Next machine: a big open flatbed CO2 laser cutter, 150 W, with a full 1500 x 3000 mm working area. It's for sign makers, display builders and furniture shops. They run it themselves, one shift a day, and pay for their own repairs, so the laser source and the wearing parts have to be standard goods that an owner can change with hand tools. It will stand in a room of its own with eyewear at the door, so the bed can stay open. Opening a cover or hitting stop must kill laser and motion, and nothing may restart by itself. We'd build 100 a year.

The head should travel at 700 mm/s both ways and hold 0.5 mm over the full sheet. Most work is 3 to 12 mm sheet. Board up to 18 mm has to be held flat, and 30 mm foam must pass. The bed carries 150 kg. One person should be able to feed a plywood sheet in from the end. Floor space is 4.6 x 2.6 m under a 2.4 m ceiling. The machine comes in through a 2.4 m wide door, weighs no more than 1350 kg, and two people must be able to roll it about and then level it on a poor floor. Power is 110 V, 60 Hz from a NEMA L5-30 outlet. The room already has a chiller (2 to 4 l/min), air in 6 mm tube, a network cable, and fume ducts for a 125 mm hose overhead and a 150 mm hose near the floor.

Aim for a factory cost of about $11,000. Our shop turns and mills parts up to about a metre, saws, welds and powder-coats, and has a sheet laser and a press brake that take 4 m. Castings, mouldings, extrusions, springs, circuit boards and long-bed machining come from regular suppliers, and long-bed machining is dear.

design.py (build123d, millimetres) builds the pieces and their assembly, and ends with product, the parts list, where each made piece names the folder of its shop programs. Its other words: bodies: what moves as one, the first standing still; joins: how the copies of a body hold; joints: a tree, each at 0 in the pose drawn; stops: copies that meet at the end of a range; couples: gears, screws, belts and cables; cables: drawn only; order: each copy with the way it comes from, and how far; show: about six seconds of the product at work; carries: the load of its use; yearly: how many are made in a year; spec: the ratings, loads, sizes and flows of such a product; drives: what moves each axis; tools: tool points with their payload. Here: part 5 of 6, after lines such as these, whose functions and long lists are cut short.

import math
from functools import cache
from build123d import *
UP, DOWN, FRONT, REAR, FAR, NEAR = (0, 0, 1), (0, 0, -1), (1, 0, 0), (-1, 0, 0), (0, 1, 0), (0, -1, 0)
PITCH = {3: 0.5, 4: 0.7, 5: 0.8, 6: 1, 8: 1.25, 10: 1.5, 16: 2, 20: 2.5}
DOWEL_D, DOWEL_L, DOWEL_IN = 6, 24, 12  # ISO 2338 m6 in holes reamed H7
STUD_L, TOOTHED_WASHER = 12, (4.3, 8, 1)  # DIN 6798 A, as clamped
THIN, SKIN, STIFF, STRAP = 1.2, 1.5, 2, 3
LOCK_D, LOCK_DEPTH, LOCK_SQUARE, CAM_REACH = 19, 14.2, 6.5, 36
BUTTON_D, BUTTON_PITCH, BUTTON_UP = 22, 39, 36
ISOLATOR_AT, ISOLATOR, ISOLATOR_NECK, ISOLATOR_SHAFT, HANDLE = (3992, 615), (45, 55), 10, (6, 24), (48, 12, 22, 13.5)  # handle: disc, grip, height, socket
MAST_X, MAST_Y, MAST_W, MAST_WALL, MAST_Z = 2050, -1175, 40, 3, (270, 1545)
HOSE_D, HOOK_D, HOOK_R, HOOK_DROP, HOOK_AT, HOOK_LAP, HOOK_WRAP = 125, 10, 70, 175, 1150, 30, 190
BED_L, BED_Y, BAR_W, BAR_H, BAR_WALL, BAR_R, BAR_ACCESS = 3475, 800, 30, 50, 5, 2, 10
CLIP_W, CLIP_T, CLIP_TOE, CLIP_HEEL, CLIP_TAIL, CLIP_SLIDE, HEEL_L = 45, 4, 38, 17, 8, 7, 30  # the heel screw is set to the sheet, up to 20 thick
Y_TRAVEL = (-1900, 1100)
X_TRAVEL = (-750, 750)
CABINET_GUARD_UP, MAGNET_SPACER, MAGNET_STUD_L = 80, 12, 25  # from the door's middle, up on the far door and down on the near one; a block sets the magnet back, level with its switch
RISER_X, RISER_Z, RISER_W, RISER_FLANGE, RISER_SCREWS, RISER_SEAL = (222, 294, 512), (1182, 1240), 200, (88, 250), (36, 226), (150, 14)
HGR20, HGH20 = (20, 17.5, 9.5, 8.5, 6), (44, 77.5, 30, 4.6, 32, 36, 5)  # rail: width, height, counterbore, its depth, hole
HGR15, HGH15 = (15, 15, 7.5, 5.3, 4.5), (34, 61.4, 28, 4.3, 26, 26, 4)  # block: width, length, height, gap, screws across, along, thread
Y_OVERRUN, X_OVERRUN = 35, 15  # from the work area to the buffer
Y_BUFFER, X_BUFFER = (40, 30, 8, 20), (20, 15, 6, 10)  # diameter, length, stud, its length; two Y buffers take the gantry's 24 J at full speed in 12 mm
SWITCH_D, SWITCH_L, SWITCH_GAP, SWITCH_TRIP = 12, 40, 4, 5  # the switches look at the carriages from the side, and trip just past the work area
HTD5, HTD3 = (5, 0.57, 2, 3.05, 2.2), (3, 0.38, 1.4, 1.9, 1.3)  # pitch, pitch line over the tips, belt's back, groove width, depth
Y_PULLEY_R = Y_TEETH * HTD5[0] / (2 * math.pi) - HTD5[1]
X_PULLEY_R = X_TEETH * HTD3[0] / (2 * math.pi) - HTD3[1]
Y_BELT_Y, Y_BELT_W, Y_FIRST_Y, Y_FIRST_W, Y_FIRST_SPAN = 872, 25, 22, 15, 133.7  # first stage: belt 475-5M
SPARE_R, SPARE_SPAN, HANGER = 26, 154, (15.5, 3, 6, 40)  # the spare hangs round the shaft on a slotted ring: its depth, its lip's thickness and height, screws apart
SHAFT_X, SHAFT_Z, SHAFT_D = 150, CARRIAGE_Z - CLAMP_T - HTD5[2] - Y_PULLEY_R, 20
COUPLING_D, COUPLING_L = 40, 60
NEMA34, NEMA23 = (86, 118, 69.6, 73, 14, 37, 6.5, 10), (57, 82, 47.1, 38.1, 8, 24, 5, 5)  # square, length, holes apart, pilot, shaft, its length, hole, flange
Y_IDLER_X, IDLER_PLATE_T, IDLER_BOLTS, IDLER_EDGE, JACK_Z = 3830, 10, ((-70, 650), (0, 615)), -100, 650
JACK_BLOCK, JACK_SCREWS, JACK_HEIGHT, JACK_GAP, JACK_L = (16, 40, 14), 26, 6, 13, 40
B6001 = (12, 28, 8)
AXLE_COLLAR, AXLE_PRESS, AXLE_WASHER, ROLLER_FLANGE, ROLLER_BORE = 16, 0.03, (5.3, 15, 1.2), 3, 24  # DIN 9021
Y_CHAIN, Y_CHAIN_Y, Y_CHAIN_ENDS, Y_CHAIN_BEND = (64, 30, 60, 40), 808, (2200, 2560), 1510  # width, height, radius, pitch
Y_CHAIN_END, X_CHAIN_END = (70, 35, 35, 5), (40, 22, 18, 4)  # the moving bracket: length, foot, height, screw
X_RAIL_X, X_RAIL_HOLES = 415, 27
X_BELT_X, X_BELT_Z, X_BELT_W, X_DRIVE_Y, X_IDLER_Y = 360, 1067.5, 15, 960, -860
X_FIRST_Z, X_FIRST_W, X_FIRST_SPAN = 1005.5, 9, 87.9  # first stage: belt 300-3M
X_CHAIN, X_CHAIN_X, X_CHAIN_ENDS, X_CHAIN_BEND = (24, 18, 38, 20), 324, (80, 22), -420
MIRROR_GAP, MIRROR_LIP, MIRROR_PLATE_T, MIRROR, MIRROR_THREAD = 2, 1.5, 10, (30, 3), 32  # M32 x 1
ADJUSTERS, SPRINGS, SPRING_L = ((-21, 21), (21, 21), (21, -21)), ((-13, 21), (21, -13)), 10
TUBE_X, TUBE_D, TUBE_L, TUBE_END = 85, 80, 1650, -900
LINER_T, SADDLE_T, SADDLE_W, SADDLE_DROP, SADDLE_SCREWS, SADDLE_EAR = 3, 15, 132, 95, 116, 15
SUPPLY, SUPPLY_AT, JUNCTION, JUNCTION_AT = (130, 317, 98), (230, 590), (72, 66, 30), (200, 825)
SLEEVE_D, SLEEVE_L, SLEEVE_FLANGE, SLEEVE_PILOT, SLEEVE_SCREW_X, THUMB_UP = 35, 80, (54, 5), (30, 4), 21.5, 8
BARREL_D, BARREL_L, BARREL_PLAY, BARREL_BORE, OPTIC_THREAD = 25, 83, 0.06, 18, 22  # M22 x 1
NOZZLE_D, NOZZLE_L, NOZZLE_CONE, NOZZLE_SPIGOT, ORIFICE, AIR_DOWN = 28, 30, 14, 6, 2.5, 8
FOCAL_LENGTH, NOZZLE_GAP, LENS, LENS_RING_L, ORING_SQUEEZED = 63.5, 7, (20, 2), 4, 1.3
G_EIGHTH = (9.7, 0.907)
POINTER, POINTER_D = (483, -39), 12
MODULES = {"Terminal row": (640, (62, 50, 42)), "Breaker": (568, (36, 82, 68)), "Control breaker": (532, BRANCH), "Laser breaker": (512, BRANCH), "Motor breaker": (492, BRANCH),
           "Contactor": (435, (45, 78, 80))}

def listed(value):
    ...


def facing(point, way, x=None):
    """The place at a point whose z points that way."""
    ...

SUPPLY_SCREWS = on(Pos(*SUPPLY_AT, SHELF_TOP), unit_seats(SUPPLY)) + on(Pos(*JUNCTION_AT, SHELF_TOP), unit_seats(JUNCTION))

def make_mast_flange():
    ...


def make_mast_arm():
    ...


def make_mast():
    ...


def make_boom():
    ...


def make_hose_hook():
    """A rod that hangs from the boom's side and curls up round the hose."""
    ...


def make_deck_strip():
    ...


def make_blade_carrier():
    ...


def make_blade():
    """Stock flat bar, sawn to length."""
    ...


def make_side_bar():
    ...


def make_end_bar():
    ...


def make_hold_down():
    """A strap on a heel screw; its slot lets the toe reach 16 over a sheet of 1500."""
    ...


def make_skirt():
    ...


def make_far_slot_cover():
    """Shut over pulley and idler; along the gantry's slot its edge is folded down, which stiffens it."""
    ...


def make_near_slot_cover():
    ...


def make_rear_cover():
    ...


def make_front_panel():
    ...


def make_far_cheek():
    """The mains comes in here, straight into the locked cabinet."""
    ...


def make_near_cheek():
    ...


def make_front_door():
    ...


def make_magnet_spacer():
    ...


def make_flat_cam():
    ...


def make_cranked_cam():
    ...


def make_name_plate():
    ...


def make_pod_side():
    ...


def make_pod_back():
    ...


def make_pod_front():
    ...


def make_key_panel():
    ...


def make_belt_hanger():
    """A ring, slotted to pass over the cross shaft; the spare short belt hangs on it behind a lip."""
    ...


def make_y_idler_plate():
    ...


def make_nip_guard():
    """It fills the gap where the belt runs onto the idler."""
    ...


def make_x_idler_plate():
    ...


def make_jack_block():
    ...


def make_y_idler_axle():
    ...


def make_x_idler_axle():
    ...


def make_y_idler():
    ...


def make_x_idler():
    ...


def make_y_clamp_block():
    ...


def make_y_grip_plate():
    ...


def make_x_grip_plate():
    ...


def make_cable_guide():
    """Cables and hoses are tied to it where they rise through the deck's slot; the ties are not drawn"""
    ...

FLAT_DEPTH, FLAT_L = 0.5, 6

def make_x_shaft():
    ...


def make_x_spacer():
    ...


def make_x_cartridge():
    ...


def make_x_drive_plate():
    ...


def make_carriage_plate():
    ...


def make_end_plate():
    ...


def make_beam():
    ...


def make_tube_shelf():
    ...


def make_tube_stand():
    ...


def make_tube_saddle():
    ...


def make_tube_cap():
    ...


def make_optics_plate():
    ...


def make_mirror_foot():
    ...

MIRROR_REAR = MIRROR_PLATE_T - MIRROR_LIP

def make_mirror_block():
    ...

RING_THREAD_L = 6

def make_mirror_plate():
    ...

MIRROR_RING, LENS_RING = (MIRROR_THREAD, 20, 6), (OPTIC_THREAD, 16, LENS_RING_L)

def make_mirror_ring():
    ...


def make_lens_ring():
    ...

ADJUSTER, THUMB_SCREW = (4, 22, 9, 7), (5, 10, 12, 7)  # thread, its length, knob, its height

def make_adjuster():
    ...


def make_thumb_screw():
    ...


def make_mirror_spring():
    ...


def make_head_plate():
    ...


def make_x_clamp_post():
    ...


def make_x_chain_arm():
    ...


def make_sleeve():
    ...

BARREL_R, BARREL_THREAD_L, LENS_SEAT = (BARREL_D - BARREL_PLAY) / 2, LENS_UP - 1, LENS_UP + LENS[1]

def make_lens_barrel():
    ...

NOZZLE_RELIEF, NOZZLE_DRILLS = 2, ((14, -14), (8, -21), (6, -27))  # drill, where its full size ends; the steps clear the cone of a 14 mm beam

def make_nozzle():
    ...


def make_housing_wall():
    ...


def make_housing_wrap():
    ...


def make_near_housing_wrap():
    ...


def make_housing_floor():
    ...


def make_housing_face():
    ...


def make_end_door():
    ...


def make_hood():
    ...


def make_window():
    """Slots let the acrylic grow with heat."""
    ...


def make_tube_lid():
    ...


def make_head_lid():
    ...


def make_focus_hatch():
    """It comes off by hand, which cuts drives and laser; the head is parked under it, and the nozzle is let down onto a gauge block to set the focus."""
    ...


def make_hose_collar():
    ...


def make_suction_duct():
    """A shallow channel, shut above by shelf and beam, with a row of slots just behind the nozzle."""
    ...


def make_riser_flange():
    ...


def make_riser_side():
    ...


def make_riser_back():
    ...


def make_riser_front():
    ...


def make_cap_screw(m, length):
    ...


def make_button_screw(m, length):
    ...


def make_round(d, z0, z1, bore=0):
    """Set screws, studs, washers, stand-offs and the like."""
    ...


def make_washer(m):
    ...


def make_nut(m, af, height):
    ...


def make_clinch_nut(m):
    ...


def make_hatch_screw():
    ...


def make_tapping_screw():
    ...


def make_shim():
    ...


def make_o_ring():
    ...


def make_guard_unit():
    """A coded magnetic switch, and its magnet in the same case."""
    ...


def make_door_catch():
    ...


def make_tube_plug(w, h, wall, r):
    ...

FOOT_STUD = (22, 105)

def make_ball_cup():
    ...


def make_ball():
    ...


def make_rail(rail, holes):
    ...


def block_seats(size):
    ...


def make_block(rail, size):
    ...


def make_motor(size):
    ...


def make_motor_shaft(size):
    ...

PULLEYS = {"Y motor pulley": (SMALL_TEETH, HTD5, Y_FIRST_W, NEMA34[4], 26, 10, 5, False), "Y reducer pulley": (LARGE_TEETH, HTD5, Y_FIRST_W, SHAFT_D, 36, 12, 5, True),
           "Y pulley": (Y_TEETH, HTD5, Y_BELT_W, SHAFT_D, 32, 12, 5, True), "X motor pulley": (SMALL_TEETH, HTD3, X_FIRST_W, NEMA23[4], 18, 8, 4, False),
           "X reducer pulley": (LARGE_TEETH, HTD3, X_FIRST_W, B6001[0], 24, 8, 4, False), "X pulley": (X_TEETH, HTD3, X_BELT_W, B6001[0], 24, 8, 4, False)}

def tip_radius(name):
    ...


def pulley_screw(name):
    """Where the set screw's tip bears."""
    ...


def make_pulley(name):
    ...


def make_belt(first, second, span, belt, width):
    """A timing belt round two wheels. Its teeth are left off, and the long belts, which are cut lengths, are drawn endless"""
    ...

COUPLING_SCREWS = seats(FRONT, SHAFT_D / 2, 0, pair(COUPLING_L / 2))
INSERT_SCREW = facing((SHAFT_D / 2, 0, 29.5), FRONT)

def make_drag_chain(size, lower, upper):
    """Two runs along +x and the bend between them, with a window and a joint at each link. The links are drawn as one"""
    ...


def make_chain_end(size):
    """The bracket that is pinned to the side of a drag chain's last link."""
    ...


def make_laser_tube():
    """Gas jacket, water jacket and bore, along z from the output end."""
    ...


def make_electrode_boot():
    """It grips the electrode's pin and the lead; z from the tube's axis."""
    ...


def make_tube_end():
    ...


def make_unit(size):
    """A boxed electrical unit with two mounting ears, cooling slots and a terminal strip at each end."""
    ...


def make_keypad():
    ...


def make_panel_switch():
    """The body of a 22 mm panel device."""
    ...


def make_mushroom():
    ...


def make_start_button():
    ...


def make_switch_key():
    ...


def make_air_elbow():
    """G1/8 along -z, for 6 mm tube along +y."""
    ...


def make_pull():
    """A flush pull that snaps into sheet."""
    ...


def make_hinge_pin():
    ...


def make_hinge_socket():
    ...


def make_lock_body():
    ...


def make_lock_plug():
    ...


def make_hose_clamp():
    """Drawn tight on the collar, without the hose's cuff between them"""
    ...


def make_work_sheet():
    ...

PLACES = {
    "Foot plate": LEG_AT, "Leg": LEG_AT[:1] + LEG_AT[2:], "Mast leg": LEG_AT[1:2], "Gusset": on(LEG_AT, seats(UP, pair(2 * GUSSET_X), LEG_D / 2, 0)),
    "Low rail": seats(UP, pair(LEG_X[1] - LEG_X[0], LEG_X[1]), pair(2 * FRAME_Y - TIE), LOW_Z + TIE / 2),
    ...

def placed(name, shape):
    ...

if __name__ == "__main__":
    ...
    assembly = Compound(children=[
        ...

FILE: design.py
        *placed("Y motor pulley", make_pulley("Y motor pulley")),  # Y motor pulley
        *placed("Y reducer pulley", make_pulley("Y reducer pulley")),  # Y reducer pulley
        *placed("Y pulley", make_pulley("Y pulley")),  # Y pulley
        *placed("X motor pulley", make_pulley("X motor pulley")),  # X motor pulley
        *placed("X reducer pulley", make_pulley("X reducer pulley")),  # X reducer pulley
        *placed("X pulley", make_pulley("X pulley")),  # X pulley
        *placed("Y set screw", make_round(5, -6, 0)),  # Y set screw
        *placed("Bearing washer", make_washer(10)),  # Bearing washer
        *placed("Bearing screw", make_cap_screw(10, 25)),  # Bearing screw
        *placed("Y motor", make_motor(NEMA34)),  # Y motor
        *placed("Y motor shaft", make_motor_shaft(NEMA34)),  # Y motor shaft
        *placed("Y motor washer", make_washer(6)),  # Y motor washer
        *placed("Y motor nut", make_nut(6, 10, 7)),  # Y motor nut
        *placed("Y motor screw", make_cap_screw(6, 25)),  # Y motor screw
        *placed("Y reducer belt", make_belt(tip_radius("Y reducer pulley"), tip_radius("Y motor pulley"), Y_FIRST_SPAN, HTD5, Y_FIRST_W)),  # Y reducer belt
        *placed("Spare belt", make_belt(SPARE_R, SPARE_R, SPARE_SPAN, HTD5, Y_FIRST_W)),  # Spare belt
        *placed("Belt hanger", make_belt_hanger()),  # Belt hanger
        *placed("Hanger screw", make_cap_screw(5, 25)),  # Hanger screw
        *placed("Y belt", make_belt(Y_PULLEY_R, Y_PULLEY_R, Y_IDLER_X - SHAFT_X, HTD5, Y_BELT_W)),  # Y belt
        *placed("Y idler plate", make_y_idler_plate()),  # Y idler plate
        *placed("Y idler axle", make_y_idler_axle()),  # Y idler axle
        *placed("Y idler", make_y_idler()),  # Y idler
        *placed("Nip guard", make_nip_guard()),  # Nip guard
        *placed("Nip guard screw", make_cap_screw(5, 40)),  # Nip guard screw
        *placed("Bearing inner", make_round(17.1, 0, B6001[2], B6001[0])),  # Bearing inner
        *placed("Bearing outer", make_round(B6001[1], 0, B6001[2], 17.3)),  # Bearing outer
        *placed("Axle washer", make_round(AXLE_WASHER[1], 0, AXLE_WASHER[2], AXLE_WASHER[0])),  # Axle washer
        *placed("Axle screw", make_button_screw(5, 10)),  # Axle screw
        *placed("Y idler washer", make_washer(8)),  # Y idler washer
        *placed("Y idler screw", make_cap_screw(8, 20)),  # Y idler screw
        *placed("Jack block", make_jack_block()),  # Jack block
        *placed("Jack block screw", make_cap_screw(5, 20)),  # Jack block screw
        *placed("Jack screw", make_round(6, -JACK_L, 0)),  # Jack screw
        *placed("Y chain", make_drag_chain(Y_CHAIN, *[x - Y_CHAIN_BEND for x in Y_CHAIN_ENDS])),  # Y chain
        *placed("X chain", make_drag_chain(X_CHAIN, *[y - X_CHAIN_BEND for y in X_CHAIN_ENDS])),  # X chain
        *placed("Y chain end", make_chain_end(Y_CHAIN_END)),  # Y chain end
        *placed("X chain end", make_chain_end(X_CHAIN_END)),  # X chain end
        *placed("Chain screw", make_button_screw(4, 8)),  # Chain screw
        *placed("Carriage plate", make_carriage_plate()),  # Carriage plate
        *placed("End plate", make_end_plate()),  # End plate
        *placed("Dowel", make_round(DOWEL_D, 0, DOWEL_L)),  # Dowel
        *placed("End plate screw", make_cap_screw(8, 30)),  # End plate screw
        *placed("Y block screw", make_cap_screw(5, 20)),  # Y block screw
        *placed("Y clamp block", make_y_clamp_block()),  # Y clamp block
        *placed("Y grip plate", make_y_grip_plate()),  # Y grip plate
        *placed("Y clamp washer", make_washer(4)),  # Y clamp washer
        *placed("Y clamp screw", make_cap_screw(4, 30)),  # Y clamp screw
        *placed("Cable guide", make_cable_guide()),  # Cable guide
        *placed("Guide screw", make_button_screw(5, 10)),  # Guide screw
        *placed("Chain end screw", make_button_screw(5, 10)),  # Chain end screw
        *placed("Beam", make_beam()),  # Beam
        *placed("Beam screw", make_cap_screw(8, 35)),  # Beam screw
        *placed("X rail", make_rail(HGR15, X_RAIL_HOLES)),  # X rail
        *placed("X rail screw", make_cap_screw(4, 16)),  # X rail screw
        *placed("X block", make_block(HGR15, HGH15)),  # X block
        *placed("X drive plate", make_x_drive_plate()),  # X drive plate
        *placed("Optics plate", make_optics_plate()),  # Optics plate
        *placed("Top plate screw", make_cap_screw(6, 20)),  # Top plate screw
        *placed("X cartridge", make_x_cartridge()),  # X cartridge
        *placed("Cartridge screw", make_cap_screw(4, 12)),  # Cartridge screw
        *placed("X shaft", make_x_shaft()),  # X shaft
        *placed("X spacer", make_x_spacer()),  # X spacer
        *placed("X set screw", make_round(4, -5, 0)),  # X set screw
        *placed("X motor", make_motor(NEMA23)),  # X motor
        *placed("X motor shaft", make_motor_shaft(NEMA23)),  # X motor shaft
        *placed("X motor washer", make_washer(4)),  # X motor washer
        *placed("X motor nut", make_nut(4, 7, 5)),  # X motor nut
        *placed("X motor screw", make_cap_screw(4, 20)),  # X motor screw
        *placed("Arm nut", make_clinch_nut(4)),  # Arm nut
        *placed("X reducer belt", make_belt(tip_radius("X reducer pulley"), tip_radius("X motor pulley"), X_FIRST_SPAN, HTD3, X_FIRST_W)),  # X reducer belt
        *placed("X belt", make_belt(X_PULLEY_R, X_PULLEY_R, X_DRIVE_Y - X_IDLER_Y, HTD3, X_BELT_W)),  # X belt
        *placed("X idler plate", make_x_idler_plate()),  # X idler plate
        *placed("X idler axle", make_x_idler_axle()),  # X idler axle
        *placed("X idler", make_x_idler()),  # X idler
        *placed("Slot washer", make_washer(5)),  # Slot washer
        *placed("Slot screw", make_cap_screw(5, 16)),  # Slot screw
        *placed("Head plate", make_head_plate()),  # Head plate
        *placed("X block screw", make_cap_screw(4, 12)),  # X block screw
        *placed("X clamp post", make_x_clamp_post()),  # X clamp post
        *placed("X chain arm", make_x_chain_arm()),  # X chain arm
        *placed("X post screw", make_cap_screw(4, 50)),  # X post screw
        *placed("X grip plate", make_x_grip_plate()),  # X grip plate
        *placed("X grip screw", make_cap_screw(3, 12)),  # X grip screw
        *placed("Sleeve", make_sleeve()),  # Sleeve
        *placed("Sleeve screw", make_cap_screw(4, 20)),  # Sleeve screw
        *placed("Thumb screw", make_thumb_screw()),  # Thumb screw
        *placed("Lens barrel", make_lens_barrel()),  # Lens barrel
        *placed("Nozzle", make_nozzle()),  # Nozzle
        *placed("Lens", make_round(LENS[0], 0, LENS[1])),  # Lens
        *placed("Lens O-ring", make_o_ring()),  # Lens O-ring
        *placed("Lens ring", make_lens_ring()),  # Lens ring
        *placed("Air elbow", make_air_elbow()),  # Air elbow
        *placed("Pointer", make_round(POINTER_D, -30, 5)),  # Pointer
        *placed("Pointer screw", make_round(3, -6, 0)),  # Pointer screw
        *placed("Mirror foot", make_mirror_foot()),  # Mirror foot
        *placed("Mirror foot screw", make_cap_screw(4, 20)),  # Mirror foot screw
        *placed("Mirror block", make_mirror_block()),  # Mirror block
        *placed("Mirror plate", make_mirror_plate()),  # Mirror plate
        *placed("Mirror", make_round(MIRROR[0], 0, MIRROR[1])),  # Mirror
        *placed("Mirror ring", make_mirror_ring()),  # Mirror ring
        *placed("Adjuster", make_adjuster()),  # Adjuster
        *placed("Adjuster nut", make_nut(4, 7, 3.2)),  # Adjuster nut
        *placed("Mirror spring", make_mirror_spring()),  # Mirror spring
        *placed("Spring screw", make_cap_screw(3, 30)),  # Spring screw
        *placed("Tube shelf", make_tube_shelf()),  # Tube shelf
        *placed("Shelf screw", make_button_screw(5, 10)),  # Shelf screw
        *placed("Tube stand", make_tube_stand()),  # Tube stand
        *placed("Stand screw", make_button_screw(4, 8)),  # Stand screw
        *placed("Tube saddle", make_tube_saddle()),  # Tube saddle
        *placed("Tube cap", make_tube_cap()),  # Tube cap
        *placed("Tube liner", make_round(TUBE_D + 2 * LINER_T, -SADDLE_T / 2, SADDLE_T / 2, TUBE_D - 2)),  # Tube liner
        *placed("Cap screw", make_cap_screw(5, 30)),  # Cap screw
        *placed("Laser tube", make_laser_tube()),  # Laser tube
        *placed("Tube end", make_tube_end()),  # Tube end
        *placed("Laser supply", make_unit(SUPPLY)),  # Laser supply
        *placed("Terminal box", make_unit(JUNCTION)),  # Terminal box
        *placed("Electrode boot", make_electrode_boot()),  # Electrode boot
        *placed("Shelf nut", make_clinch_nut(4)),  # Shelf nut
        *placed("Housing wall", make_housing_wall()),  # Housing wall
        *placed("Near housing wrap", make_near_housing_wrap()),  # Near housing wrap
        *placed("Housing wrap", make_housing_wrap()),  # Housing wrap
        *placed("Housing floor", make_housing_floor()),  # Housing floor
        *placed("Housing face", make_housing_face()),  # Housing face
        *placed("End door", make_end_door()),  # End door
        *placed("Housing nut", make_clinch_nut(5)),  # Housing nut
        *placed("Housing screw", make_cap_screw(5, 20)),  # Housing screw
        *placed("Hood", make_hood()),  # Hood
        *placed("Hood tab screw", make_button_screw(5, 10)),  # Hood tab screw
        *placed("Hood tab nut", make_clinch_nut(5)),  # Hood tab nut
        *placed("Hood rear screw", make_button_screw(4, 8)),  # Hood rear screw
        *placed("Window", make_window()),  # Window
        *placed("Window stud", make_round(4, 0, STUD_L)),  # Window stud
        *placed("Window washer", make_washer(4)),  # Window washer
        *placed("Window nut", make_nut(4, 7, 5)),  # Window nut
        *placed("Tube lid", make_tube_lid()),  # Tube lid
        *placed("Head lid", make_head_lid()),  # Head lid
        *placed("Lid nut", make_clinch_nut(4)),  # Lid nut
        *placed("Lid screw", make_button_screw(4, 8)),  # Lid screw
        *placed("Focus hatch", make_focus_hatch()),  # Focus hatch
        *placed("Hatch screw", make_hatch_screw()),  # Hatch screw
        *placed("Hose collar", make_hose_collar()),  # Hose collar
        *placed("Hose clamp", make_hose_clamp()),  # Hose clamp
        *placed("Suction duct", make_suction_duct()),  # Suction duct
        *placed("Suction screw", make_button_screw(4, 8)),  # Suction screw
        *placed("Riser flange", make_riser_flange()),  # Riser flange
        *placed("Riser side", make_riser_side()),  # Riser side
        *placed("Riser back", make_riser_back()),  # Riser back
        *placed("Riser front", make_riser_front()),  # Riser front
        *placed("Riser screw", make_button_screw(4, 8)),  # Riser screw
        *placed("Riser seal", make_round(RISER_SEAL[0], 0, RISER_SEAL[1], HOSE_D - 1 - 2 * SKIN)),  # Riser seal
        *placed("Guard switch", make_guard_unit()),  # Guard switch
        *placed("Guard magnet", make_guard_unit()),  # Guard magnet
        *placed("Guard stud", make_round(4, 0, STUD_L)),  # Guard stud
        *placed("Guard nut", make_nut(4, 7, 5)),  # Guard nut
        *placed("Magnet stud", make_round(4, 0, MAGNET_STUD_L)),  # Magnet stud
        *placed("Magnet spacer", make_magnet_spacer()),  # Magnet spacer
        *placed("Pull", make_pull()),  # Pull
        *placed("Deck strip", make_deck_strip()),  # Deck strip
        *placed("Blade carrier", make_blade_carrier()),  # Blade carrier
        *placed("Bed screw", make_button_screw(5, 10)),  # Bed screw
        *placed("Carrier shim", make_shim()),  # Carrier shim
        *placed("Carrier screw", make_button_screw(5, 12)),  # Carrier screw
        *placed("Blade", make_blade()),  # Blade
        *placed("Side bar", make_side_bar()),  # Side bar
        *placed("End bar", make_end_bar()),  # End bar
        *placed("Bar screw", make_cap_screw(5, 10)),  # Bar screw
        *placed("Bar plug", make_tube_plug(BAR_W, BAR_H, BAR_WALL, BAR_R)),  # Bar plug
        *placed("Strip nut", make_clinch_nut(5)),  # Strip nut
        *placed("Work sheet", make_work_sheet()),  # Work sheet
        *placed("Hold-down", make_hold_down()),  # Hold-down
        *placed("Hold-down screw", make_button_screw(5, 40)),  # Hold-down screw
        *placed("Heel screw", make_round(5, -HEEL_L, 0)),  # Heel screw
        *placed("Near slot cover", make_near_slot_cover()),  # Near slot cover
        *placed("Far slot cover", make_far_slot_cover()),  # Far slot cover
        *placed("Skirt", make_skirt()),  # Skirt
        *placed("Skirt screw", make_button_screw(5, 10)),  # Skirt screw

        *placed("Rear cover", make_rear_cover()),  # Rear cover
        *placed("Cover screw", make_button_screw(5, 10)),  # Cover screw
        *placed("Front panel", make_front_panel()),  # Front panel
        *placed("Near cheek", make_near_cheek()),  # Near cheek
        *placed("Far cheek", make_far_cheek()),  # Far cheek
        *placed("Name plate", make_name_plate()),  # Name plate
        *placed("Front door", make_front_door()),  # Front door
        *placed("Hinge pin", make_hinge_pin()),  # Hinge pin
        *placed("Hinge socket", make_hinge_socket()),  # Hinge socket
        *placed("Lift stop screw", make_cap_screw(4, 8)),  # Lift stop screw
        *placed("Lift stop nut", make_clinch_nut(4)),  # Lift stop nut
        *placed("Door catch", make_door_catch()),  # Door catch
        *placed("Catch screw", make_button_screw(3, 6)),  # Catch screw
        *placed("Lock body", make_lock_body()),  # Lock body
        *placed("Lock plug", make_lock_plug()),  # Lock plug
        *placed("Lock nut", make_nut(LOCK_D, 22, 3)),  # Lock nut
        *placed("Flat cam", make_flat_cam()),  # Flat cam
        *placed("Cranked cam", make_cranked_cam()),  # Cranked cam
        *placed("Cam washer", make_washer(4)),  # Cam washer
        *placed("Cam screw", make_button_screw(4, 8)),  # Cam screw
        *placed("Ball cup", make_ball_cup()),  # Ball cup
        *placed("Ball", make_ball()),  # Ball
        *placed("Ball screw", make_tapping_screw()),  # Ball screw
        *placed("Pod side", make_pod_side()),  # Pod side
        *placed("Pod back", make_pod_back()),  # Pod back
        *placed("Pod front", make_pod_front()),  # Pod front
        *placed("Key panel", make_key_panel()),  # Key panel
        *placed("Key panel screw", make_button_screw(3, 6)),  # Key panel screw
        *placed("Keypad", make_keypad()),  # Keypad
        *placed("Keypad screw", make_button_screw(3, 10)),  # Keypad screw
        *placed("Key switch", make_panel_switch()),  # Key switch
        *placed("Switch key", make_switch_key()),  # Switch key
        *placed("Start switch", make_panel_switch()),  # Start switch
        *placed("Start button", make_start_button()),  # Start button
        *placed("Stop switch", make_panel_switch()),  # Stop switch
        *placed("Stop button", make_mushroom()),  # Stop button
        *placed("Panel nut", make_nut(BUTTON_D, 26, 5)),  # Panel nut
        *placed("Pod nut", make_clinch_nut(3)),  # Pod nut
        *placed("Keypad nut", make_clinch_nut(3)),  # Keypad nut
        *placed("Mast flange", make_mast_flange()),  # Mast flange
        *placed("Mast arm", make_mast_arm()),  # Mast arm
        *placed("Mast", make_mast()),  # Mast
        *placed("Boom", make_boom()),  # Boom
        *placed("Hose hook", make_hose_hook()),  # Hose hook
        *placed("Mast screw", make_cap_screw(8, 20)),  # Mast screw
        *placed("Post plug", make_tube_plug(MAST_W, MAST_W, MAST_WALL, MAST_WALL + 2)),  # Post plug
    ])


# The product

def every(*pieces):
    return [f"{piece}-{k + 1}" for piece in pieces for k in range(len(PLACES[piece]))]


def some(piece, *numbers):
    return [f"{piece}-{k}" for k in numbers]


def span(piece, first, last):
    return some(piece, *range(first, last + 1))


def place_of(copy):
    piece, _, number = copy.rpartition("-")
    return PLACES[piece][int(number) - 1]


def point(at):
    return [round(v, 4) for v in at.position]


def axis(at, sign=1):
    return [round(sign * v, 6) + 0 for v in at.z_axis.direction]


def put(copies, way, travel):
    return [{"put": listed(copies), "from": list(way), "travel": travel}]


def moved(copies, *moves):
    """A step of several moves, listed from the place outward."""
    return [{"put": listed(copies), "path": [list(move) for move in moves]}]


def fit(copies, travel=60, sign=1):
    """Steps that bring copies in along their own z, one for each direction."""
    ways = {}
    for copy in listed(copies):
        ways.setdefault(tuple(axis(place_of(copy), sign)), []).append(copy)
    return [step for way, names in ways.items() for step in put(names, way, travel)]


def group(name, first, steps, *moves):
    """A sub-assembly that is built aside, then brought in by these moves."""
    return [{"group": name, "steps": [{"put": listed(first)}, *steps]}, *moved("@" + name, *moves)]


def laid(copies):
    return [{"put": listed(copies), "in_place": "threaded"}]


def join(how, firsts, seconds):
    """Joins two lists of copies; the shorter is spread evenly over the longer."""
    firsts, seconds = listed(firsts), listed(seconds)
    count = max(len(firsts), len(seconds))
    return [[firsts[k * len(firsts) // count], seconds[k * len(seconds) // count], how] for k in range(count)]


def made(material, finish, *names, **more):
    return {name: {"folder": name.lower().replace(" ", "_").replace("-", "_"), "material": material, "finish": finish, **more} for name in names}


def standard(size, *names, **more):
    return {name: {"bought": size, **more} for name in names}


def bought(name, what, material, finish, grams, threads=(), **more):
    return {name: {"bought": what, "material": material, "finish": finish, "grams": grams, **({"threads": list(threads)} if threads else {}), **more}}


def thread(male, d, at, z0, z1, pitch=None):
    return {"male": male, "d": d, "pitch": pitch or PITCH[d], "from": point(at * Pos(0, 0, z0)), "to": point(at * Pos(0, 0, z1))}


def pulley(name, grams):
    teeth, belt, width, bore, hub, _, m, keyed = PULLEYS[name]
    tapped = thread(False, m, pulley_screw(name), 0 if keyed else FLAT_DEPTH, (hub - bore) / 2)
    return bought(name, f"timing pulley HTD {belt[0]}M, {teeth} teeth, {width} wide, bore {bore}", "aluminium 6061-T6", "aluminium", grams, [tapped])


def motor(name, what, grams, shaft_grams):
    return bought(name, what, "steel", "black paint", grams - shaft_grams) | bought(name + " shaft", what, "steel", "steel", shaft_grams)


STEEL, SHEET, GALVANISED, ALLOY = "mild steel S235", "steel DC01", "galvanised steel DX51D", "aluminium 6061-T6"
WHITE, GREY, RED, BLACK, ANODISED = "#dcdcde paint", "#6b6c70 paint", "#a63a33 paint", "#18181a paint", "#1c1c1e anodised aluminium"
ORIGIN = Pos()
PIECES = {
    **made(STEEL, WHITE, "Foot plate", "Leg", "Mast leg", "Gusset", "Low rail", "Frame post", "Leg tie", "Rail tie", "Front tie", "Bay panel", "Service panel",
           "Near top rail", "Far top rail", "Cross member", "Front member", "Rail cap"),
    **made(STEEL, "steel", "Rail pad"),
    **made(STEEL, WHITE, "Bearing bracket", "Y motor plate", "Skirt bracket", "Cover stay", "Caster pad", "Drive guard", "Drive screen", "Mast flange", "Mast arm", "Mast", "Boom", "Hose hook"),
    **made(SHEET, WHITE, "Skirt", "Front panel", "Near cheek", "Far cheek", "Pod side", "Pod back", "Pod front", "Key panel", "Housing wall", "Housing wrap",
           "Housing floor", "Housing face", "End door", "Tube lid", "Head lid", "Focus hatch", "Suction duct", "Tube shelf", "Hood"),
    **made(STEEL, WHITE, "Hose collar"), **made(SHEET, GREY, "Deck strip", "Rear cover"), **made(SHEET, RED, "Front door"), **made(SHEET, BLACK, "Near slot cover", "Far slot cover"),
    **made(STEEL, BLACK, "Hold-down"),
    **made(GALVANISED, "zinc steel", "Duct floor", "Duct", "Duct end", "Duct outlet", "Duct spigot", "Hopper", "Chain tray", "Electrical plate", "Blade carrier"),
    **made(STEEL, "zinc steel", "Y stop", "X stop", "Y idler plate", "X idler plate", "X chain arm", "Cable guide", "Tube stand", "Flat cam", "Cranked cam"),
    **made("aluminium 6063-T6", "aluminium", "Blade", "Beam"), **made("aluminium 6063-T6", "#77787a paint", "Side bar", "End bar"),
    **made("steel C45", "steel", "Centre shaft", "Side shaft"), **made("steel C45", "blackened steel", "Y idler axle", "X idler axle", "X shaft", "X spacer"),
    **made(ALLOY, "aluminium", "Belt hanger", "Y idler", "X idler", "X cartridge", "Jack block", "Nip guard", "Y clamp block", "Y grip plate", "X grip plate", "X clamp post", "X drive plate", "Optics plate"),
    **made(ALLOY, ANODISED, "Carriage plate", "End plate", "Head plate", "Mirror foot", "Mirror block"),
    **made(ALLOY, ANODISED, "Mirror plate", threads=[thread(False, MIRROR_THREAD, ORIGIN, MIRROR_REAR, MIRROR_REAR - RING_THREAD_L, 1),
                                                     *[thread(False, 4, Pos(x, y), MIRROR_REAR, -MIRROR_LIP) for x, y in ADJUSTERS]]),
    **made(ALLOY, "#a01828 anodised aluminium", "Mirror ring", threads=[thread(True, MIRROR_THREAD, ORIGIN, 0, MIRROR_RING[2], 1)]),
    **made(ALLOY, ANODISED, "Sleeve", threads=[thread(False, 5, facing((0, 0, THUMB_UP - SLEEVE_L), NEAR), BARREL_D / 2, SLEEVE_D / 2)]),
    **made(ALLOY, ANODISED, "Lens barrel", threads=[thread(False, OPTIC_THREAD, ORIGIN, 0, BARREL_THREAD_L, 1)]),
    **made(ALLOY, ANODISED, "Lens ring", threads=[thread(True, OPTIC_THREAD, ORIGIN, 0, LENS_RING_L, 1)]),
    **made(ALLOY, ANODISED, "Nozzle", threads=[thread(True, OPTIC_THREAD, ORIGIN, NOZZLE_RELIEF, NOZZLE_SPIGOT, 1)]),
    **made("brass C360", "brass", "Adjuster", threads=[thread(True, 4, ORIGIN, 0, ADJUSTER[1] - 2)]),
    **made("brass C360", "brass", "Thumb screw", threads=[thread(True, 5, ORIGIN, 0, THUMB_SCREW[1] - 2)]), **made("brass C360", "brass", "Earth bar"),
    **made("stainless steel 304", "steel", "Mirror spring"), **made("acetal (POM)", "#c9c29a plastic", "Tube saddle", "Tube cap", "Magnet spacer"),
    **made("acrylic", "#151412 plastic", "Window"), **made("acrylic", "#3a3c40 plastic", "Name plate"), **made("FR4", "green", "Interlock board"),
    **made(STEEL, WHITE, "Front screen"), **made(STEEL, "zinc steel", "Y switch plate", "X switch angle"), **made(GALVANISED, "zinc steel", "Hopper grate"),
    **made(SHEET, WHITE, "Near housing wrap", "Riser flange", "Riser side", "Riser back", "Riser front"),

    **standard("ISO4762 M3x12", "X grip screw"), **standard("ISO4762 M3x30", "Spring screw"), **standard("ISO4762 M4x12", "X block screw", "Cartridge screw"),
    **standard("ISO4762 M4x16", "X rail screw", "Earth bar screw"), **standard("ISO4762 M4x20", "X motor screw", "Sleeve screw", "Mirror foot screw"), **standard("ISO4762 M4x30", "Y clamp screw"),
    **standard("ISO4762 M4x50", "X post screw"), **standard("ISO4762 M5x16", "Y rail screw", "Slot screw"),
    **standard("ISO4762 M5x20", "Y block screw", "Jack block screw", "Housing screw"), **standard("ISO4762 M5x30", "Cap screw"), **standard("ISO4762 M5x10", "Bar screw"),
    **standard("ISO4762 M5x25", "Hanger screw"), **standard("ISO4762 M5x40", "Nip guard screw"), **standard("ISO4762 M4x8", "Lift stop screw"), **standard("ISO4762 M5x12", "Switch screw"), **standard("ISO2338 6x24", "Dowel"),
    **standard("ISO4762 M6x16", "Stop screw"), **standard("ISO4762 M6x20", "Top plate screw", "Pad screw"), **standard("ISO4762 M6x25", "Y motor screw"), **standard("ISO4026 M6x40", "Jack screw"),
    **standard("ISO4762 M8x12", "Caster screw"), **standard("ISO4762 M8x20", "Y idler screw", "Mast screw"), **standard("ISO4762 M8x30", "End plate screw"),
    **standard("ISO4762 M8x35", "Beam screw"), **standard("ISO4762 M10x25", "Bearing screw"),
    **standard("ISO7380 M3x6", "Board screw", "Key panel screw", "Catch screw"), **standard("ISO7380 M3x10", "Keypad screw"), **standard("ISO7380 M3x16", "Handle screw"),
    **standard("ISO7380 M5x12", "Carrier screw"),
    **standard("ISO7380 M4x8", "Unit screw", "Chain screw", "Stand screw", "Hood rear screw", "Lid screw", "Cam screw", "Earth screw",
               "Inlet screw", "Outlet screw", "Suction screw", "Riser screw"),
    **standard("ISO7380 M5x10", "Panel screw", "Duct screw", "Hopper screw", "Tray screw", "Shelf screw", "Hood tab screw", "Bed screw", "Skirt screw", "Cover screw",
               "Chain end screw", "Guide screw", "Axle screw"),
    **standard("ISO7380 M5x40", "Hold-down screw", finish="blackened steel"), **standard("ISO4026 M5x30", "Heel screw", finish="blackened steel"), **standard("TAPPING 4.2x9.5", "Ball screw"),
    **standard("ISO4026 M3x6", "Pointer screw"), **standard("ISO4026 M4x5", "X set screw"), **standard("ISO4026 M5x6", "Y set screw"), **standard("ISO4026 M6x12", "Pad jack screw"),
    **standard("ISO10511 M4", "X motor nut", "Window nut", "Guard nut"), **standard("ISO7040 M6", "Y motor nut"), **standard("ISO7089 M10", "Bearing washer"),
    **standard("ISO4032 M4", "Adjuster nut", "Earth nut"), **standard("ISO4032 M20", "Foot nut"), **standard("ISO4035 M12x1", "Switch nut"), **standard("ISO4035 M16x1.5", "Union nut"),
    **standard("ISO7089 M4", "X motor washer", "Y clamp washer", "Cam washer"), **standard("ISO7089 M5", "Slot washer"), **standard("ISO7089 M6", "Y motor washer"), **standard("ISO7089 M8", "Y idler washer"),
    **standard("NYLON M4", "Window washer"), **standard("STUD M4x12", "Window stud", "Earth stud", "Guard stud"), **standard("CLINCH M3", "Pod nut", "Keypad nut"),
    **standard("CLINCH M4", "Lid nut", "Plate nut", "Tray nut", "Shelf nut", "Arm nut", "Inlet nut", "Outlet nut", "Lift stop nut"),
    **standard("CLINCH M5", "Housing nut", "Bracket nut", "Stay nut", "Strip nut", "Hood tab nut"),
    **standard("STANDOFF M3x12", "Standoff"), **standard("BEARING 6001", "Bearing inner", "Bearing outer"),
    **standard("ORING 17x1.5", "Lens O-ring"),

    **bought("Levelling foot", "levelling foot M20 x 80, pad 100", "steel", "blackened steel", 950, [thread(True, 20, ORIGIN, FOOT_STUD[0] + 10, FOOT_STUD[1])]),
    **bought("Caster", "heavy-duty swivel caster 100, 700 kg", "steel", "zinc steel", 1200), **bought("Caster wheel", "heavy-duty swivel caster 100, 700 kg", "PA6", "#e6e0c8 plastic", 400),
    **bought("Ball cup", "flanged ball transfer 19", "steel", "zinc steel", 45), **bought("Ball", "flanged ball transfer 19", "steel", "chrome", 28),
    **bought("Y rail", "profile rail HGR20 x 3480", "steel", "steel", 7690), **bought("X rail", "profile rail HGR15 x 1620", "steel", "steel", 2350),
    **bought("Y block", "linear guide block HGH20CA", "steel", "steel", 300, [thread(False, 5, at, 0, -7) for at in block_seats(HGH20)]),
    **bought("X block", "linear guide block HGH15CA", "steel", "steel", 180, [thread(False, 4, at, 0, -6) for at in block_seats(HGH15)]),
    **bought("Buffer", "rubber buffer 20 x 15, stud M6", "rubber NR", "black rubber", 12, [thread(True, X_BUFFER[2], ORIGIN, 0, -X_BUFFER[3])]),
    **bought("Y buffer", "rubber buffer 40 x 30, stud M8", "rubber NR", "black rubber", 60, [thread(True, Y_BUFFER[2], ORIGIN, 0, -Y_BUFFER[3])]),
    **bought("Axle washer", "large washer DIN 9021 5.3", "steel", "zinc steel", 1.5), **bought("Carrier shim", "slotted shim pack 24 x 24, 0 to 4 in steps of 0.1", "stainless steel 304", "steel", 8),
    **bought("Guard switch", "coded magnetic guard switch 36 x 26 x 13, 24 V 0.4 A", "PA6", "#c0281e plastic", 18), **bought("Guard magnet", "coded magnet 36 x 26 x 13", "PA6", "#c0281e plastic", 20),
    **bought("Magnet stud", "press-in stud M4 x 25", "steel", "zinc steel", 2.3, [thread(True, 4, ORIGIN, 2, MAGNET_STUD_L)]),
    **bought("Door catch", "pot magnet 13 with threaded bush M3, 15 N on thin sheet", "steel", "zinc steel", 5, [thread(False, 3, ORIGIN, 0, 6)]),
    **bought("Pad grout", "steel-filled epoxy grout", "resin", "#55585c plastic", 900), **bought("Riser seal", "self-adhesive foam ring 150 x 121 x 14", "foam", "black rubber", 9),
    **bought("Limit switch", "inductive proximity switch M12, all metals, 8 mm, 24 V 0.2 W", "brass C360", "chrome", 28, [thread(True, SWITCH_D, ORIGIN, -SWITCH_L, 0, 1)]),
    **motor("Y motor", "stepper motor NEMA 34, 1.8 deg, 8.5 N m, 6 A, 48 V", 3800, 170), **motor("X motor", "stepper motor NEMA 23, 1.8 deg, 2.4 N m, 4 A, 48 V", 1100, 40),
    **pulley("Y motor pulley", 35), **pulley("Y reducer pulley", 370), **pulley("Y pulley", 65), **pulley("X motor pulley", 12), **pulley("X reducer pulley", 90), **pulley("X pulley", 55),
    **bought("Spare belt", "spare timing belt HTD 475-5M-15", "rubber CR", "black rubber", 28),
    **bought("Y reducer belt", "timing belt HTD 475-5M-15", "rubber CR", "black rubber", 28), **bought("X reducer belt", "timing belt HTD 300-3M-9", "rubber CR", "black rubber", 7),
    **bought("Y belt", "timing belt HTD 5M-25, steel cord, cut to length", "TPU", "black rubber", 800), **bought("X belt", "timing belt HTD 3M-15, steel cord, cut to length", "TPU", "black rubber", 160),
    **bought("Key", "parallel key DIN 6885 A 6 x 6 x 20", "steel", "steel", 5),
    **bought("Coupling", "rigid shaft coupling 20, keyed", "steel", "blackened steel", 430, [thread(False, 5, at, 0, (COUPLING_D - SHAFT_D) / 2) for at in COUPLING_SCREWS]),
    **bought("Flange bearing", "flange ball bearing UCFL204", "cast iron", "#2f5a48 paint", 360),
    **bought("Bearing insert", "flange ball bearing UCFL204", "steel", "steel", 110, [thread(False, 5, INSERT_SCREW, 0, 4.8)]),
    **bought("Y chain", "drag chain 25 x 50, R60", "PA6", "black plastic", 1100), **bought("X chain", "drag chain 15 x 20, R38", "PA6", "black plastic", 220),
    **bought("Y chain end", "drag chain 25 x 50, R60", "steel", "zinc steel", 70), **bought("X chain end", "drag chain 15 x 20, R38", "steel", "zinc steel", 22),
    **bought("Laser tube", "CO2 laser tube 150 W, 80 x 1650, water cooled", "glass", "clear", 3600),
    **bought("Tube end", "CO2 laser tube 150 W, 80 x 1650, water cooled", "aluminium 6061-T6", "#a01828 paint", 90),
    **bought("Tube liner", "rubber liner 78 x 4 x 15", "rubber EPDM", "#2050c0 rubber", 18),
    **bought("Laser supply", "laser power supply 110 V 1200 W, 30 mA", "aluminium 5052-H32", "#2a2c30 paint", 3400),
    **bought("Terminal box", "terminal block, ten ways, 24 V 6 A", "PA6 V0", "#9a9c9e plastic", 120),
    **bought("Mirror", "silicon mirror 30 x 3, gold coated", "glass", "gold", 5), **bought("Lens", "zinc selenide lens 20, focal length 63.5", "glass", "#e8c020 plastic", 3.3),
    **bought("Air elbow", "push-in elbow G1/8 for 6 mm tube", "brass C360", "black plastic", 14, [thread(True, G_EIGHTH[0], ORIGIN, 0, -6, G_EIGHTH[1])]),
    **bought("Pointer", "red laser diode module 12 x 35, 5 V 5 mW", "brass C360", "brass", 14),
    **bought("Line filter", "mains filter 250 V 30 A", "steel", "zinc steel", 320), **bought("Motor supply", "power supply 110 V to 48 V 600 W", "aluminium 5052-H32", "aluminium", 1300),
    **bought("Control supply", "power supply 110 V to 24 V 100 W", "aluminium 5052-H32", "aluminium", 420),
    **bought("Y driver", "two-phase stepper driver, 48 V 7 A peak", "aluminium 6063-T6", "black paint", 600),
    **bought("X driver", "two-phase stepper driver, 48 V 5.6 A peak", "aluminium 6063-T6", "black paint", 280),
    **bought("Controller", "laser motion controller 24 V 12 W, USB and Ethernet", "steel", "#2a2c30 paint", 750),
    **bought("Breaker", "two-pole circuit breaker 250 V 25 A", "PA6 V0", "white plastic", 220), **bought("Contactor", "contactor 32 A, coil 24 V 3 W", "PA6 V0", "#55585c plastic", 370),
    **bought("Control breaker", "circuit breaker 1P+N 250 V 4 A", "PA6 V0", "white plastic", 120), **bought("Laser breaker", "circuit breaker 1P+N 250 V 16 A", "PA6 V0", "white plastic", 120),
    **bought("Motor breaker", "circuit breaker 1P+N 250 V 10 A", "PA6 V0", "white plastic", 120),
    **bought("Terminal row", "ten rail terminals 4 mm2, 32 A", "PA6 V0", "#9a9c9e plastic", 90), **bought("DIN rail", "mounting rail EN 60715, 35 x 7.5", "steel", "zinc steel", 90),
    **bought("Keypad", "controller keypad with display, 5 V 1 W", "ABS", "#b9b8d0 plastic", 160),
    **bought("Key switch", "key switch 22 mm, 24 V 3 A", "PA6", "chrome", 45, [thread(True, BUTTON_D, ORIGIN, 0, -14, 1)]), **bought("Switch key", "key switch 22 mm, 24 V 3 A", "brass C360", "chrome", 15),
    **bought("Stop switch", "latching emergency stop switch 22 mm, 24 V 3 A", "PA6", "black plastic", 35, [thread(True, BUTTON_D, ORIGIN, 0, -14, 1)]),
    **bought("Stop button", "latching emergency stop switch 22 mm, 24 V 3 A", "PA6", "#8c1414 plastic", 15),
    **bought("Start switch", "push button 22 mm, normally open, 24 V 3 A", "PA6", "chrome", 30, [thread(True, BUTTON_D, ORIGIN, 0, -14, 1)]),
    **bought("Start button", "push button 22 mm, normally open, 24 V 3 A", "PA6", "white plastic", 3),
    **bought("Panel nut", "panel nut M22 x 1", "PA6", "black plastic", 2, [thread(False, BUTTON_D, ORIGIN, 0, 5, 1)]),
    **bought("Hose union", "bulkhead hose union M16 x 1.5", "brass C360", "brass", 50, [thread(True, 16, ORIGIN, 0, -14, 1.5)]),
    **bought("Air union", "bulkhead push-in union M16 x 1.5 for 6 mm tube", "brass C360", "chrome", 45, [thread(True, 16, ORIGIN, 0, -14, 1.5)]),
    **bought("Water clip", "ear hose clip 10-12", "stainless steel 304", "steel", 2), **bought("Electrode boot", "high-voltage boot 16 x 27, 40 kV", "silicone rubber", "white rubber", 5),
    **bought("Data socket", "panel RJ45 coupler 22 mm", "PA6", "black plastic", 14, [thread(True, BUTTON_D, ORIGIN, 0, -14, 1)]),
    **bought("Toothed washer", "toothed lock washer DIN 6798 A 4.3", "steel", "zinc steel", 0.15), **bought("Cable tie", "cable tie on self-adhesive base 19 x 19", "PA6", "white plastic", 1.5),
    **bought("Flow switch", "bulkhead water flow switch 2 L/min, 24 V 0.5 A", "brass C360", "brass", 160, [thread(True, 16, ORIGIN, 0, -14, 1.5)]),
    **bought("Mains inlet", "flanged mains inlet NEMA L5-30, 125 V 30 A", "PA6 V0", "black plastic", 130),
    **bought("Isolator", "two-pole rotary mains switch 250 V 32 A", "PA6 V0", "#55585c plastic", 140,
             [thread(True, BUTTON_D, ORIGIN, 0, ISOLATOR_NECK, 1), thread(False, 3, Pos(0, 0, ISOLATOR_SHAFT[1]), 0, -10)]),
    **bought("Isolator handle", "padlockable switch handle 48", "PA6", "#c0281e plastic", 25),
    **bought("Large grommet", "push-in grommet 70 x 3", "rubber EPDM", "black rubber", 9), **bought("Small grommet", "push-in grommet 30 x 3", "rubber EPDM", "black rubber", 4),
    **bought("Pod grommet", "push-in grommet 30 x 1.5", "rubber EPDM", "black rubber", 3),
    **bought("Post plug", "tube plug 40 x 40", "LDPE", "white plastic", 6), **bought("Bar plug", "tube plug 30 x 50", "LDPE", "black plastic", 6),
    **bought("Pull", "snap-in flush pull 94 x 44", "ABS", "#2a2a2c plastic", 12),
    **bought("Hinge pin", "weld-on lift-off hinge 100, pin half", STEEL, WHITE, 44), **bought("Hinge socket", "weld-on lift-off hinge 100, socket half", STEEL, WHITE, 35),
    **bought("Lock body", "quarter-turn cam lock 19", "zinc", "black paint", 22, [thread(True, LOCK_D, ORIGIN, 0, -11, 1)]),
    **bought("Lock plug", "quarter-turn cam lock 19", "zinc", "black paint", 14, [thread(False, 4, ORIGIN, 0.2 - LOCK_DEPTH - STIFF, 10 - LOCK_DEPTH - STIFF)]),
    **bought("Lock nut", "lock nut M19 x 1", "steel", "zinc steel", 3, [thread(False, LOCK_D, ORIGIN, 0, 3, 1)]),
    **bought("Hatch screw", "knurled thumb screw DIN 653 M4 x 8", "steel", "zinc steel", 6, [thread(True, 4, ORIGIN, 0, -8)]),
    **bought("Hose clamp", "worm drive hose clip 110-130", "stainless steel 304", "steel", 45),
    **bought("Work sheet", "birch plywood 6 mm", "plywood", "#efe8d2 paint", 19000, prop=True),
}


def halves(*pieces):
    """The near and the far copies of pieces."""
    return [[copy for piece in pieces for copy in every(piece)[k * len(PLACES[piece]) // 2:(k + 1) * len(PLACES[piece]) // 2]] for k in (0, 1)]


def mirror_mount(k):
    return [*some("Mirror block", k), *some("Mirror plate", k), *some("Mirror", k), *some("Mirror ring", k), *span("Adjuster", 3 * k - 2, 3 * k),
            *span("Adjuster nut", 3 * k - 2, 3 * k), *span("Mirror spring", 2 * k - 1, 2 * k), *span("Spring screw", 2 * k - 1, 2 * k)]


def earth_point(*numbers):
    """1 to 3 in the cabinet, 4 and 5 on the red doors, 6 to 8 on the tube shelf, 9 and 10 on the hood, 11 on the tube lid."""
    return [copy for piece in ("Earth stud", "Toothed washer", "Earth nut") for copy in some(piece, *numbers)]


def guard_unit(*numbers):
    """Units with their studs and nuts: 1 to 7 are the switches of tube lid, hatch, near and far end door, head lid, near and far cabinet door, 8 to 12 the magnets of the first five."""
    return [copy for k in numbers for copy in (every("Guard switch", "Guard magnet")[k - 1], *span("Guard stud", 2 * k - 1, 2 * k), *span("Guard nut", 2 * k - 1, 2 * k))]


def door_magnet(k):
    """A cabinet door's magnet, with its long studs, its block and its nuts."""
    return [*span("Magnet stud", 2 * k + 1, 2 * k + 2), *some("Magnet spacer", k + 1), *some("Guard magnet", k + 6), *span("Guard nut", 2 * k + 25, 2 * k + 26)]


DOOR_NAMES = ("near door", "far door", "near end door", "far end door")
DOOR_LEAVES, LOCK_CAMS = every("Front door", "End door"), every("Flat cam", "Cranked cam")
IDLER_NAMES, IDLERS = ("near Y idler", "far Y idler", "X idler"), every("Y idler", "X idler")
LEGS = ["Leg-1", "Mast leg-1", *span("Leg", 2, 5)]
PANEL_UNIT_SCREWS, SHELF_UNIT_SCREWS = every("Unit screw")[:-len(SUPPLY_SCREWS)], every("Unit screw")[-len(SUPPLY_SCREWS):]
BASE_TIES, SHELF_TIES = span("Cable tie", 1, 11), span("Cable tie", 12, 17)
TOP_RAILS, CROSS_MEMBERS = every("Near top rail", "Far top rail"), every("Cross member", "Front member")
WRAPS = every("Near housing wrap", "Housing wrap")

BODIES = {
    "base": LEGS,
    "gantry": [*every("Y block", "Carriage plate", "End plate", "End plate screw", "Y block screw", "Y clamp block", "Y grip plate", "Y clamp screw", "Y chain end", "Chain end screw",
                      "Beam", "Beam screw", "X rail", "X rail screw", "X stop", "X drive plate", "Optics plate", "Top plate screw", "X cartridge", "Cartridge screw", "X motor",
                      "X motor washer", "X motor screw", "X reducer belt", "X belt", "X idler plate", "X idler axle", "Slot washer", "Slot screw", "X chain", "Mirror foot",
                      "Mirror foot screw", "Tube shelf", "Shelf screw", "Tube stand", "Stand screw", "Tube saddle", "Tube cap", "Tube liner", "Cap screw", "Laser tube", "Tube end",
                      "Laser supply", "Terminal box", "Housing wall", "Housing wrap", "Housing face", "Housing nut", "Housing screw", "Hood", "Hood tab screw", "Hood rear screw", "Window",
                      "Window stud", "Window washer", "Window nut", "Tube lid", "Head lid", "Lid nut", "Lid screw", "Hose collar", "Hose clamp", "Suction duct",
                      "Y clamp washer", "Cable guide", "Guide screw", "X motor nut", "Shelf nut", "Electrode boot", "Housing floor", "Focus hatch", "Hatch screw",
                      "Dowel", "Buffer", "X switch angle", "Near housing wrap", "Hood tab nut", "Suction screw", "Riser flange", "Riser side", "Riser back", "Riser front", "Riser screw", "Riser seal"),
               *earth_point(6, 7, 8, 9, 10, 11), *guard_unit(1, 2, 3, 4, 5, 8, 9, 12), *SHELF_TIES, *span("Water clip", 3, 4), *span("Lift stop screw", 3, 4), *span("Lift stop nut", 3, 4),
               *span("Stop screw", 9, 12), *span("Switch screw", 5, 8), *span("Limit switch", 3, 4), *span("Switch nut", 3, 4), *span("Bearing inner", 5, 6), *span("Bearing outer", 7, 8),
               "Axle washer-3", "Axle screw-3", "Jack block-3", *span("Jack block screw", 5, 6), "Jack screw-3", *span("Chain screw", 3, 4), *SHELF_UNIT_SCREWS, *span("Pull", 3, 8),
               *span("Hinge pin", 5, 8), *mirror_mount(1), *mirror_mount(2)],
    "head": [*every("X block", "Head plate", "X block screw", "X clamp post", "X chain arm", "X post screw", "X grip plate", "X grip screw", "Sleeve", "Sleeve screw", "Thumb screw",
                    "Pointer", "Pointer screw", "X chain end", "Arm nut"), *span("Chain screw", 5, 6), *mirror_mount(3)],
    "barrel": every("Lens barrel", "Nozzle", "Lens", "Lens O-ring", "Lens ring", "Air elbow"),
    "Y shaft": [*every("Centre shaft", "Side shaft", "Key", "Coupling", "Bearing insert", "Y reducer pulley", "Y pulley"), *every("Y set screw")[1:]],
    "Y rotor": ["Y motor shaft-1", "Y motor pulley-1", "Y set screw-1"],
    "X shaft": [*every("X shaft", "X spacer", "X reducer pulley", "X pulley"), *span("X set screw", 2, 3), *span("Bearing inner", 7, 8)],
    "X rotor": ["X motor shaft-1", "X motor pulley-1", "X set screw-1"],
    **{name: [IDLERS[k], *span("Bearing outer", 2 * k + 1, 2 * k + 2)] for k, name in enumerate(IDLER_NAMES)},
    **{name: [DOOR_LEAVES[k], *span("Hinge socket", 2 * k + 1, 2 * k + 2), *some("Lock body", k + 1), *some("Lock nut", k + 1),
              *(some("Pull", k + 1) + earth_point(k + 4) + door_magnet(k) if k < 2 else guard_unit(k + 8))] for k, name in enumerate(DOOR_NAMES)},
    **{name + " lock": [*some("Lock plug", k + 1), LOCK_CAMS[k], *some("Cam washer", k + 1), *some("Cam screw", k + 1)] for k, name in enumerate(DOOR_NAMES)},
}

JOINS = [
    # The base: MIG fillet welds
    *join("weld", LEGS, every("Foot plate")), *join("weld", every("Gusset"), LEGS), *join("weld", every("Gusset"), every("Foot plate")), *join("weld", LEGS, TOP_RAILS),
    *join("weld", every("Low rail"), [LEGS[k] for k in (0, 1, 3, 4)]), *join("weld", every("Low rail"), [LEGS[k] for k in (1, 2, 4, 5)]),
    *join("weld", every("Frame post"), TOP_RAILS), *join("weld", every("Frame post"), some("Low rail", 1, 2, 2, 3, 4, 4)),
    *join("weld", every("Leg tie", "Front tie"), LEGS[:3]), *join("weld", every("Leg tie", "Front tie"), LEGS[3:]), *join("weld", "Rail tie-1", some("Low rail", 2, 4)),
    *join("weld", CROSS_MEMBERS * 2, TOP_RAILS), *join("weld", every("Rail cap"), TOP_RAILS),
    *join("weld", every("Skirt bracket"), TOP_RAILS), *join("weld", every("Caster pad"), every("Leg tie", "Rail tie")),
    *join("weld", every("Bay panel", "Service panel"), some("Frame post", 2, 5)), *join("weld", every("Bearing bracket", "Y motor plate", "Cover stay", "Drive guard", "Drive screen"), "Cross member-1"),
    *join("weld", "Front screen-1", "Front member-1"), *join("weld", every("Mast flange", "Mast"), "Mast arm-1"), *join("weld", every("Mast", "Hose hook"), "Boom-1"),
    # Sheet: spot welds on laps, TIG stitches on corners
    *join("weld", every("Duct floor", "Duct end"), "Duct-1"), *join("weld", "Duct spigot-1", "Duct outlet-1"),
    *join("weld", every("Near cheek", "Far cheek", "Pod side")[:3], "Front panel-1"), *join("weld", every("Pod side") * 2, every("Pod back", "Pod front")), *join("weld", "Pod side-2", "Far cheek-1"),
    *join("weld", every("Housing wall"), WRAPS), *join("weld", every("Housing face"), WRAPS), *join("weld", every("Housing floor"), WRAPS), *join("weld", "Hose collar-1", "Head lid-1"),
    *join("weld", every("Riser side") * 2, every("Riser back", "Riser front")), *join("weld", every("Riser side", "Riser back", "Riser front"), "Riser flange-1"),
    *join("weld", "Front panel-1", span("Hinge pin", 1, 4)), *join("weld", span("Hinge pin", 5, 8), WRAPS), *join("weld", every("Hinge socket"), DOOR_LEAVES),
    # Pressed in: clinch nuts, studs, axles, bearings and plugs
    *[entry for nut, sheet in (("Bracket nut", "Skirt bracket"), ("Stay nut", "Cover stay"), ("Strip nut", "Deck strip"), ("Plate nut", "Electrical plate"), ("Tray nut", "Chain tray"),
                             ("Shelf nut", "Tube shelf"), ("Arm nut", "X chain arm"), ("Pod nut", "Pod front"), ("Keypad nut", "Key panel"), ("Inlet nut", "Far cheek"),
                             ("Outlet nut", "Duct outlet")) for entry in join("press", every(nut), every(sheet))],
    *join("press", every("Earth stud"), ["Front panel-1"] * 3 + every("Front door") + ["Tube shelf-1"] * 3 + ["Hood-1"] * 2 + ["Tube lid-1"]),
    *join("press", every("Guard stud"), ["Hood-1"] * 2 + every("Housing face") + ["Hood-1"] + ["Front panel-1"] * 2 + every("Tube lid", "Focus hatch", "End door", "Head lid")),
    *join("press", every("Magnet stud"), every("Front door")), *join("rests", "Spare belt-1", "Belt hanger-1"), *join("press", every("Lift stop nut"), ["Front panel-1"] * 2 + WRAPS),
    *join("press", some("Dowel", 1, 2, 5, 9, 10), "End plate-1"), *join("press", some("Dowel", 3, 4, 7), "End plate-2"), *join("press", some("Dowel", 6, 8), "Beam-1"),
    *join("press", every("Housing nut"), every("Housing wall")), *join("press", every("Lid nut", "Window stud", "Hood tab nut"), "Hood-1"), *join("press", every("Standoff"), "Electrical plate-1"),
    *join("press", every("Y idler axle", "X idler axle"), every("Y idler plate", "X idler plate")), *join("press", every("Bearing outer"), IDLERS + ["X cartridge-1"]),
    *join("press", span("Bearing inner", 7, 8), "X shaft-1"), *join("press", every("Post plug"), every("Mast", "Boom")), *join("press", every("Bar plug"), every("End bar") * 2),
    *join("snap", span("Pull", 1, 2), every("Front door")), *join("snap", span("Pull", 3, 8), ["Tube lid-1"] * 3 + ["Focus hatch-1"] + ["Head lid-1"] * 2),
    *join("snap", every(*MODULES), "DIN rail-1"),
    *join("glue", every("Pad grout"), TOP_RAILS), *join("glue", "Riser seal-1", "Head lid-1"), *join("clamp", "Hose clamp-1", "Hose collar-1"), *join("glue", "Name plate-1", "Front panel-1"),
    *join("clamp", every("Water clip"), ["Hose union-1", "Flow switch-1", "Laser tube-1", "Laser tube-1"]), *join("press", every("Electrode boot"), "Laser tube-1"),
    *join("glue", BASE_TIES, ["Far top rail-1"] * 7 + ["Duct-1"] * 4), *join("glue", SHELF_TIES, "Tube shelf-1"),
    *[rest for carrier in every("Blade carrier") for rest in join("rests", every("Blade"), carrier)], *join("rests", every("Hopper grate"), every("Hopper")),
]


def wheel(name, carrier, copy):
    return {"name": name, "type": "hinge", "on": carrier, "moves": name, "at": point(place_of(copy)), "axis": [abs(v) for v in axis(place_of(copy))]}


Y_RANGE, X_RANGE = ([low - overrun, high + overrun] for (low, high), overrun in ((Y_TRAVEL, Y_OVERRUN), (X_TRAVEL, X_OVERRUN)))  # from buffer to buffer
CLEAR_OF_POST = 800
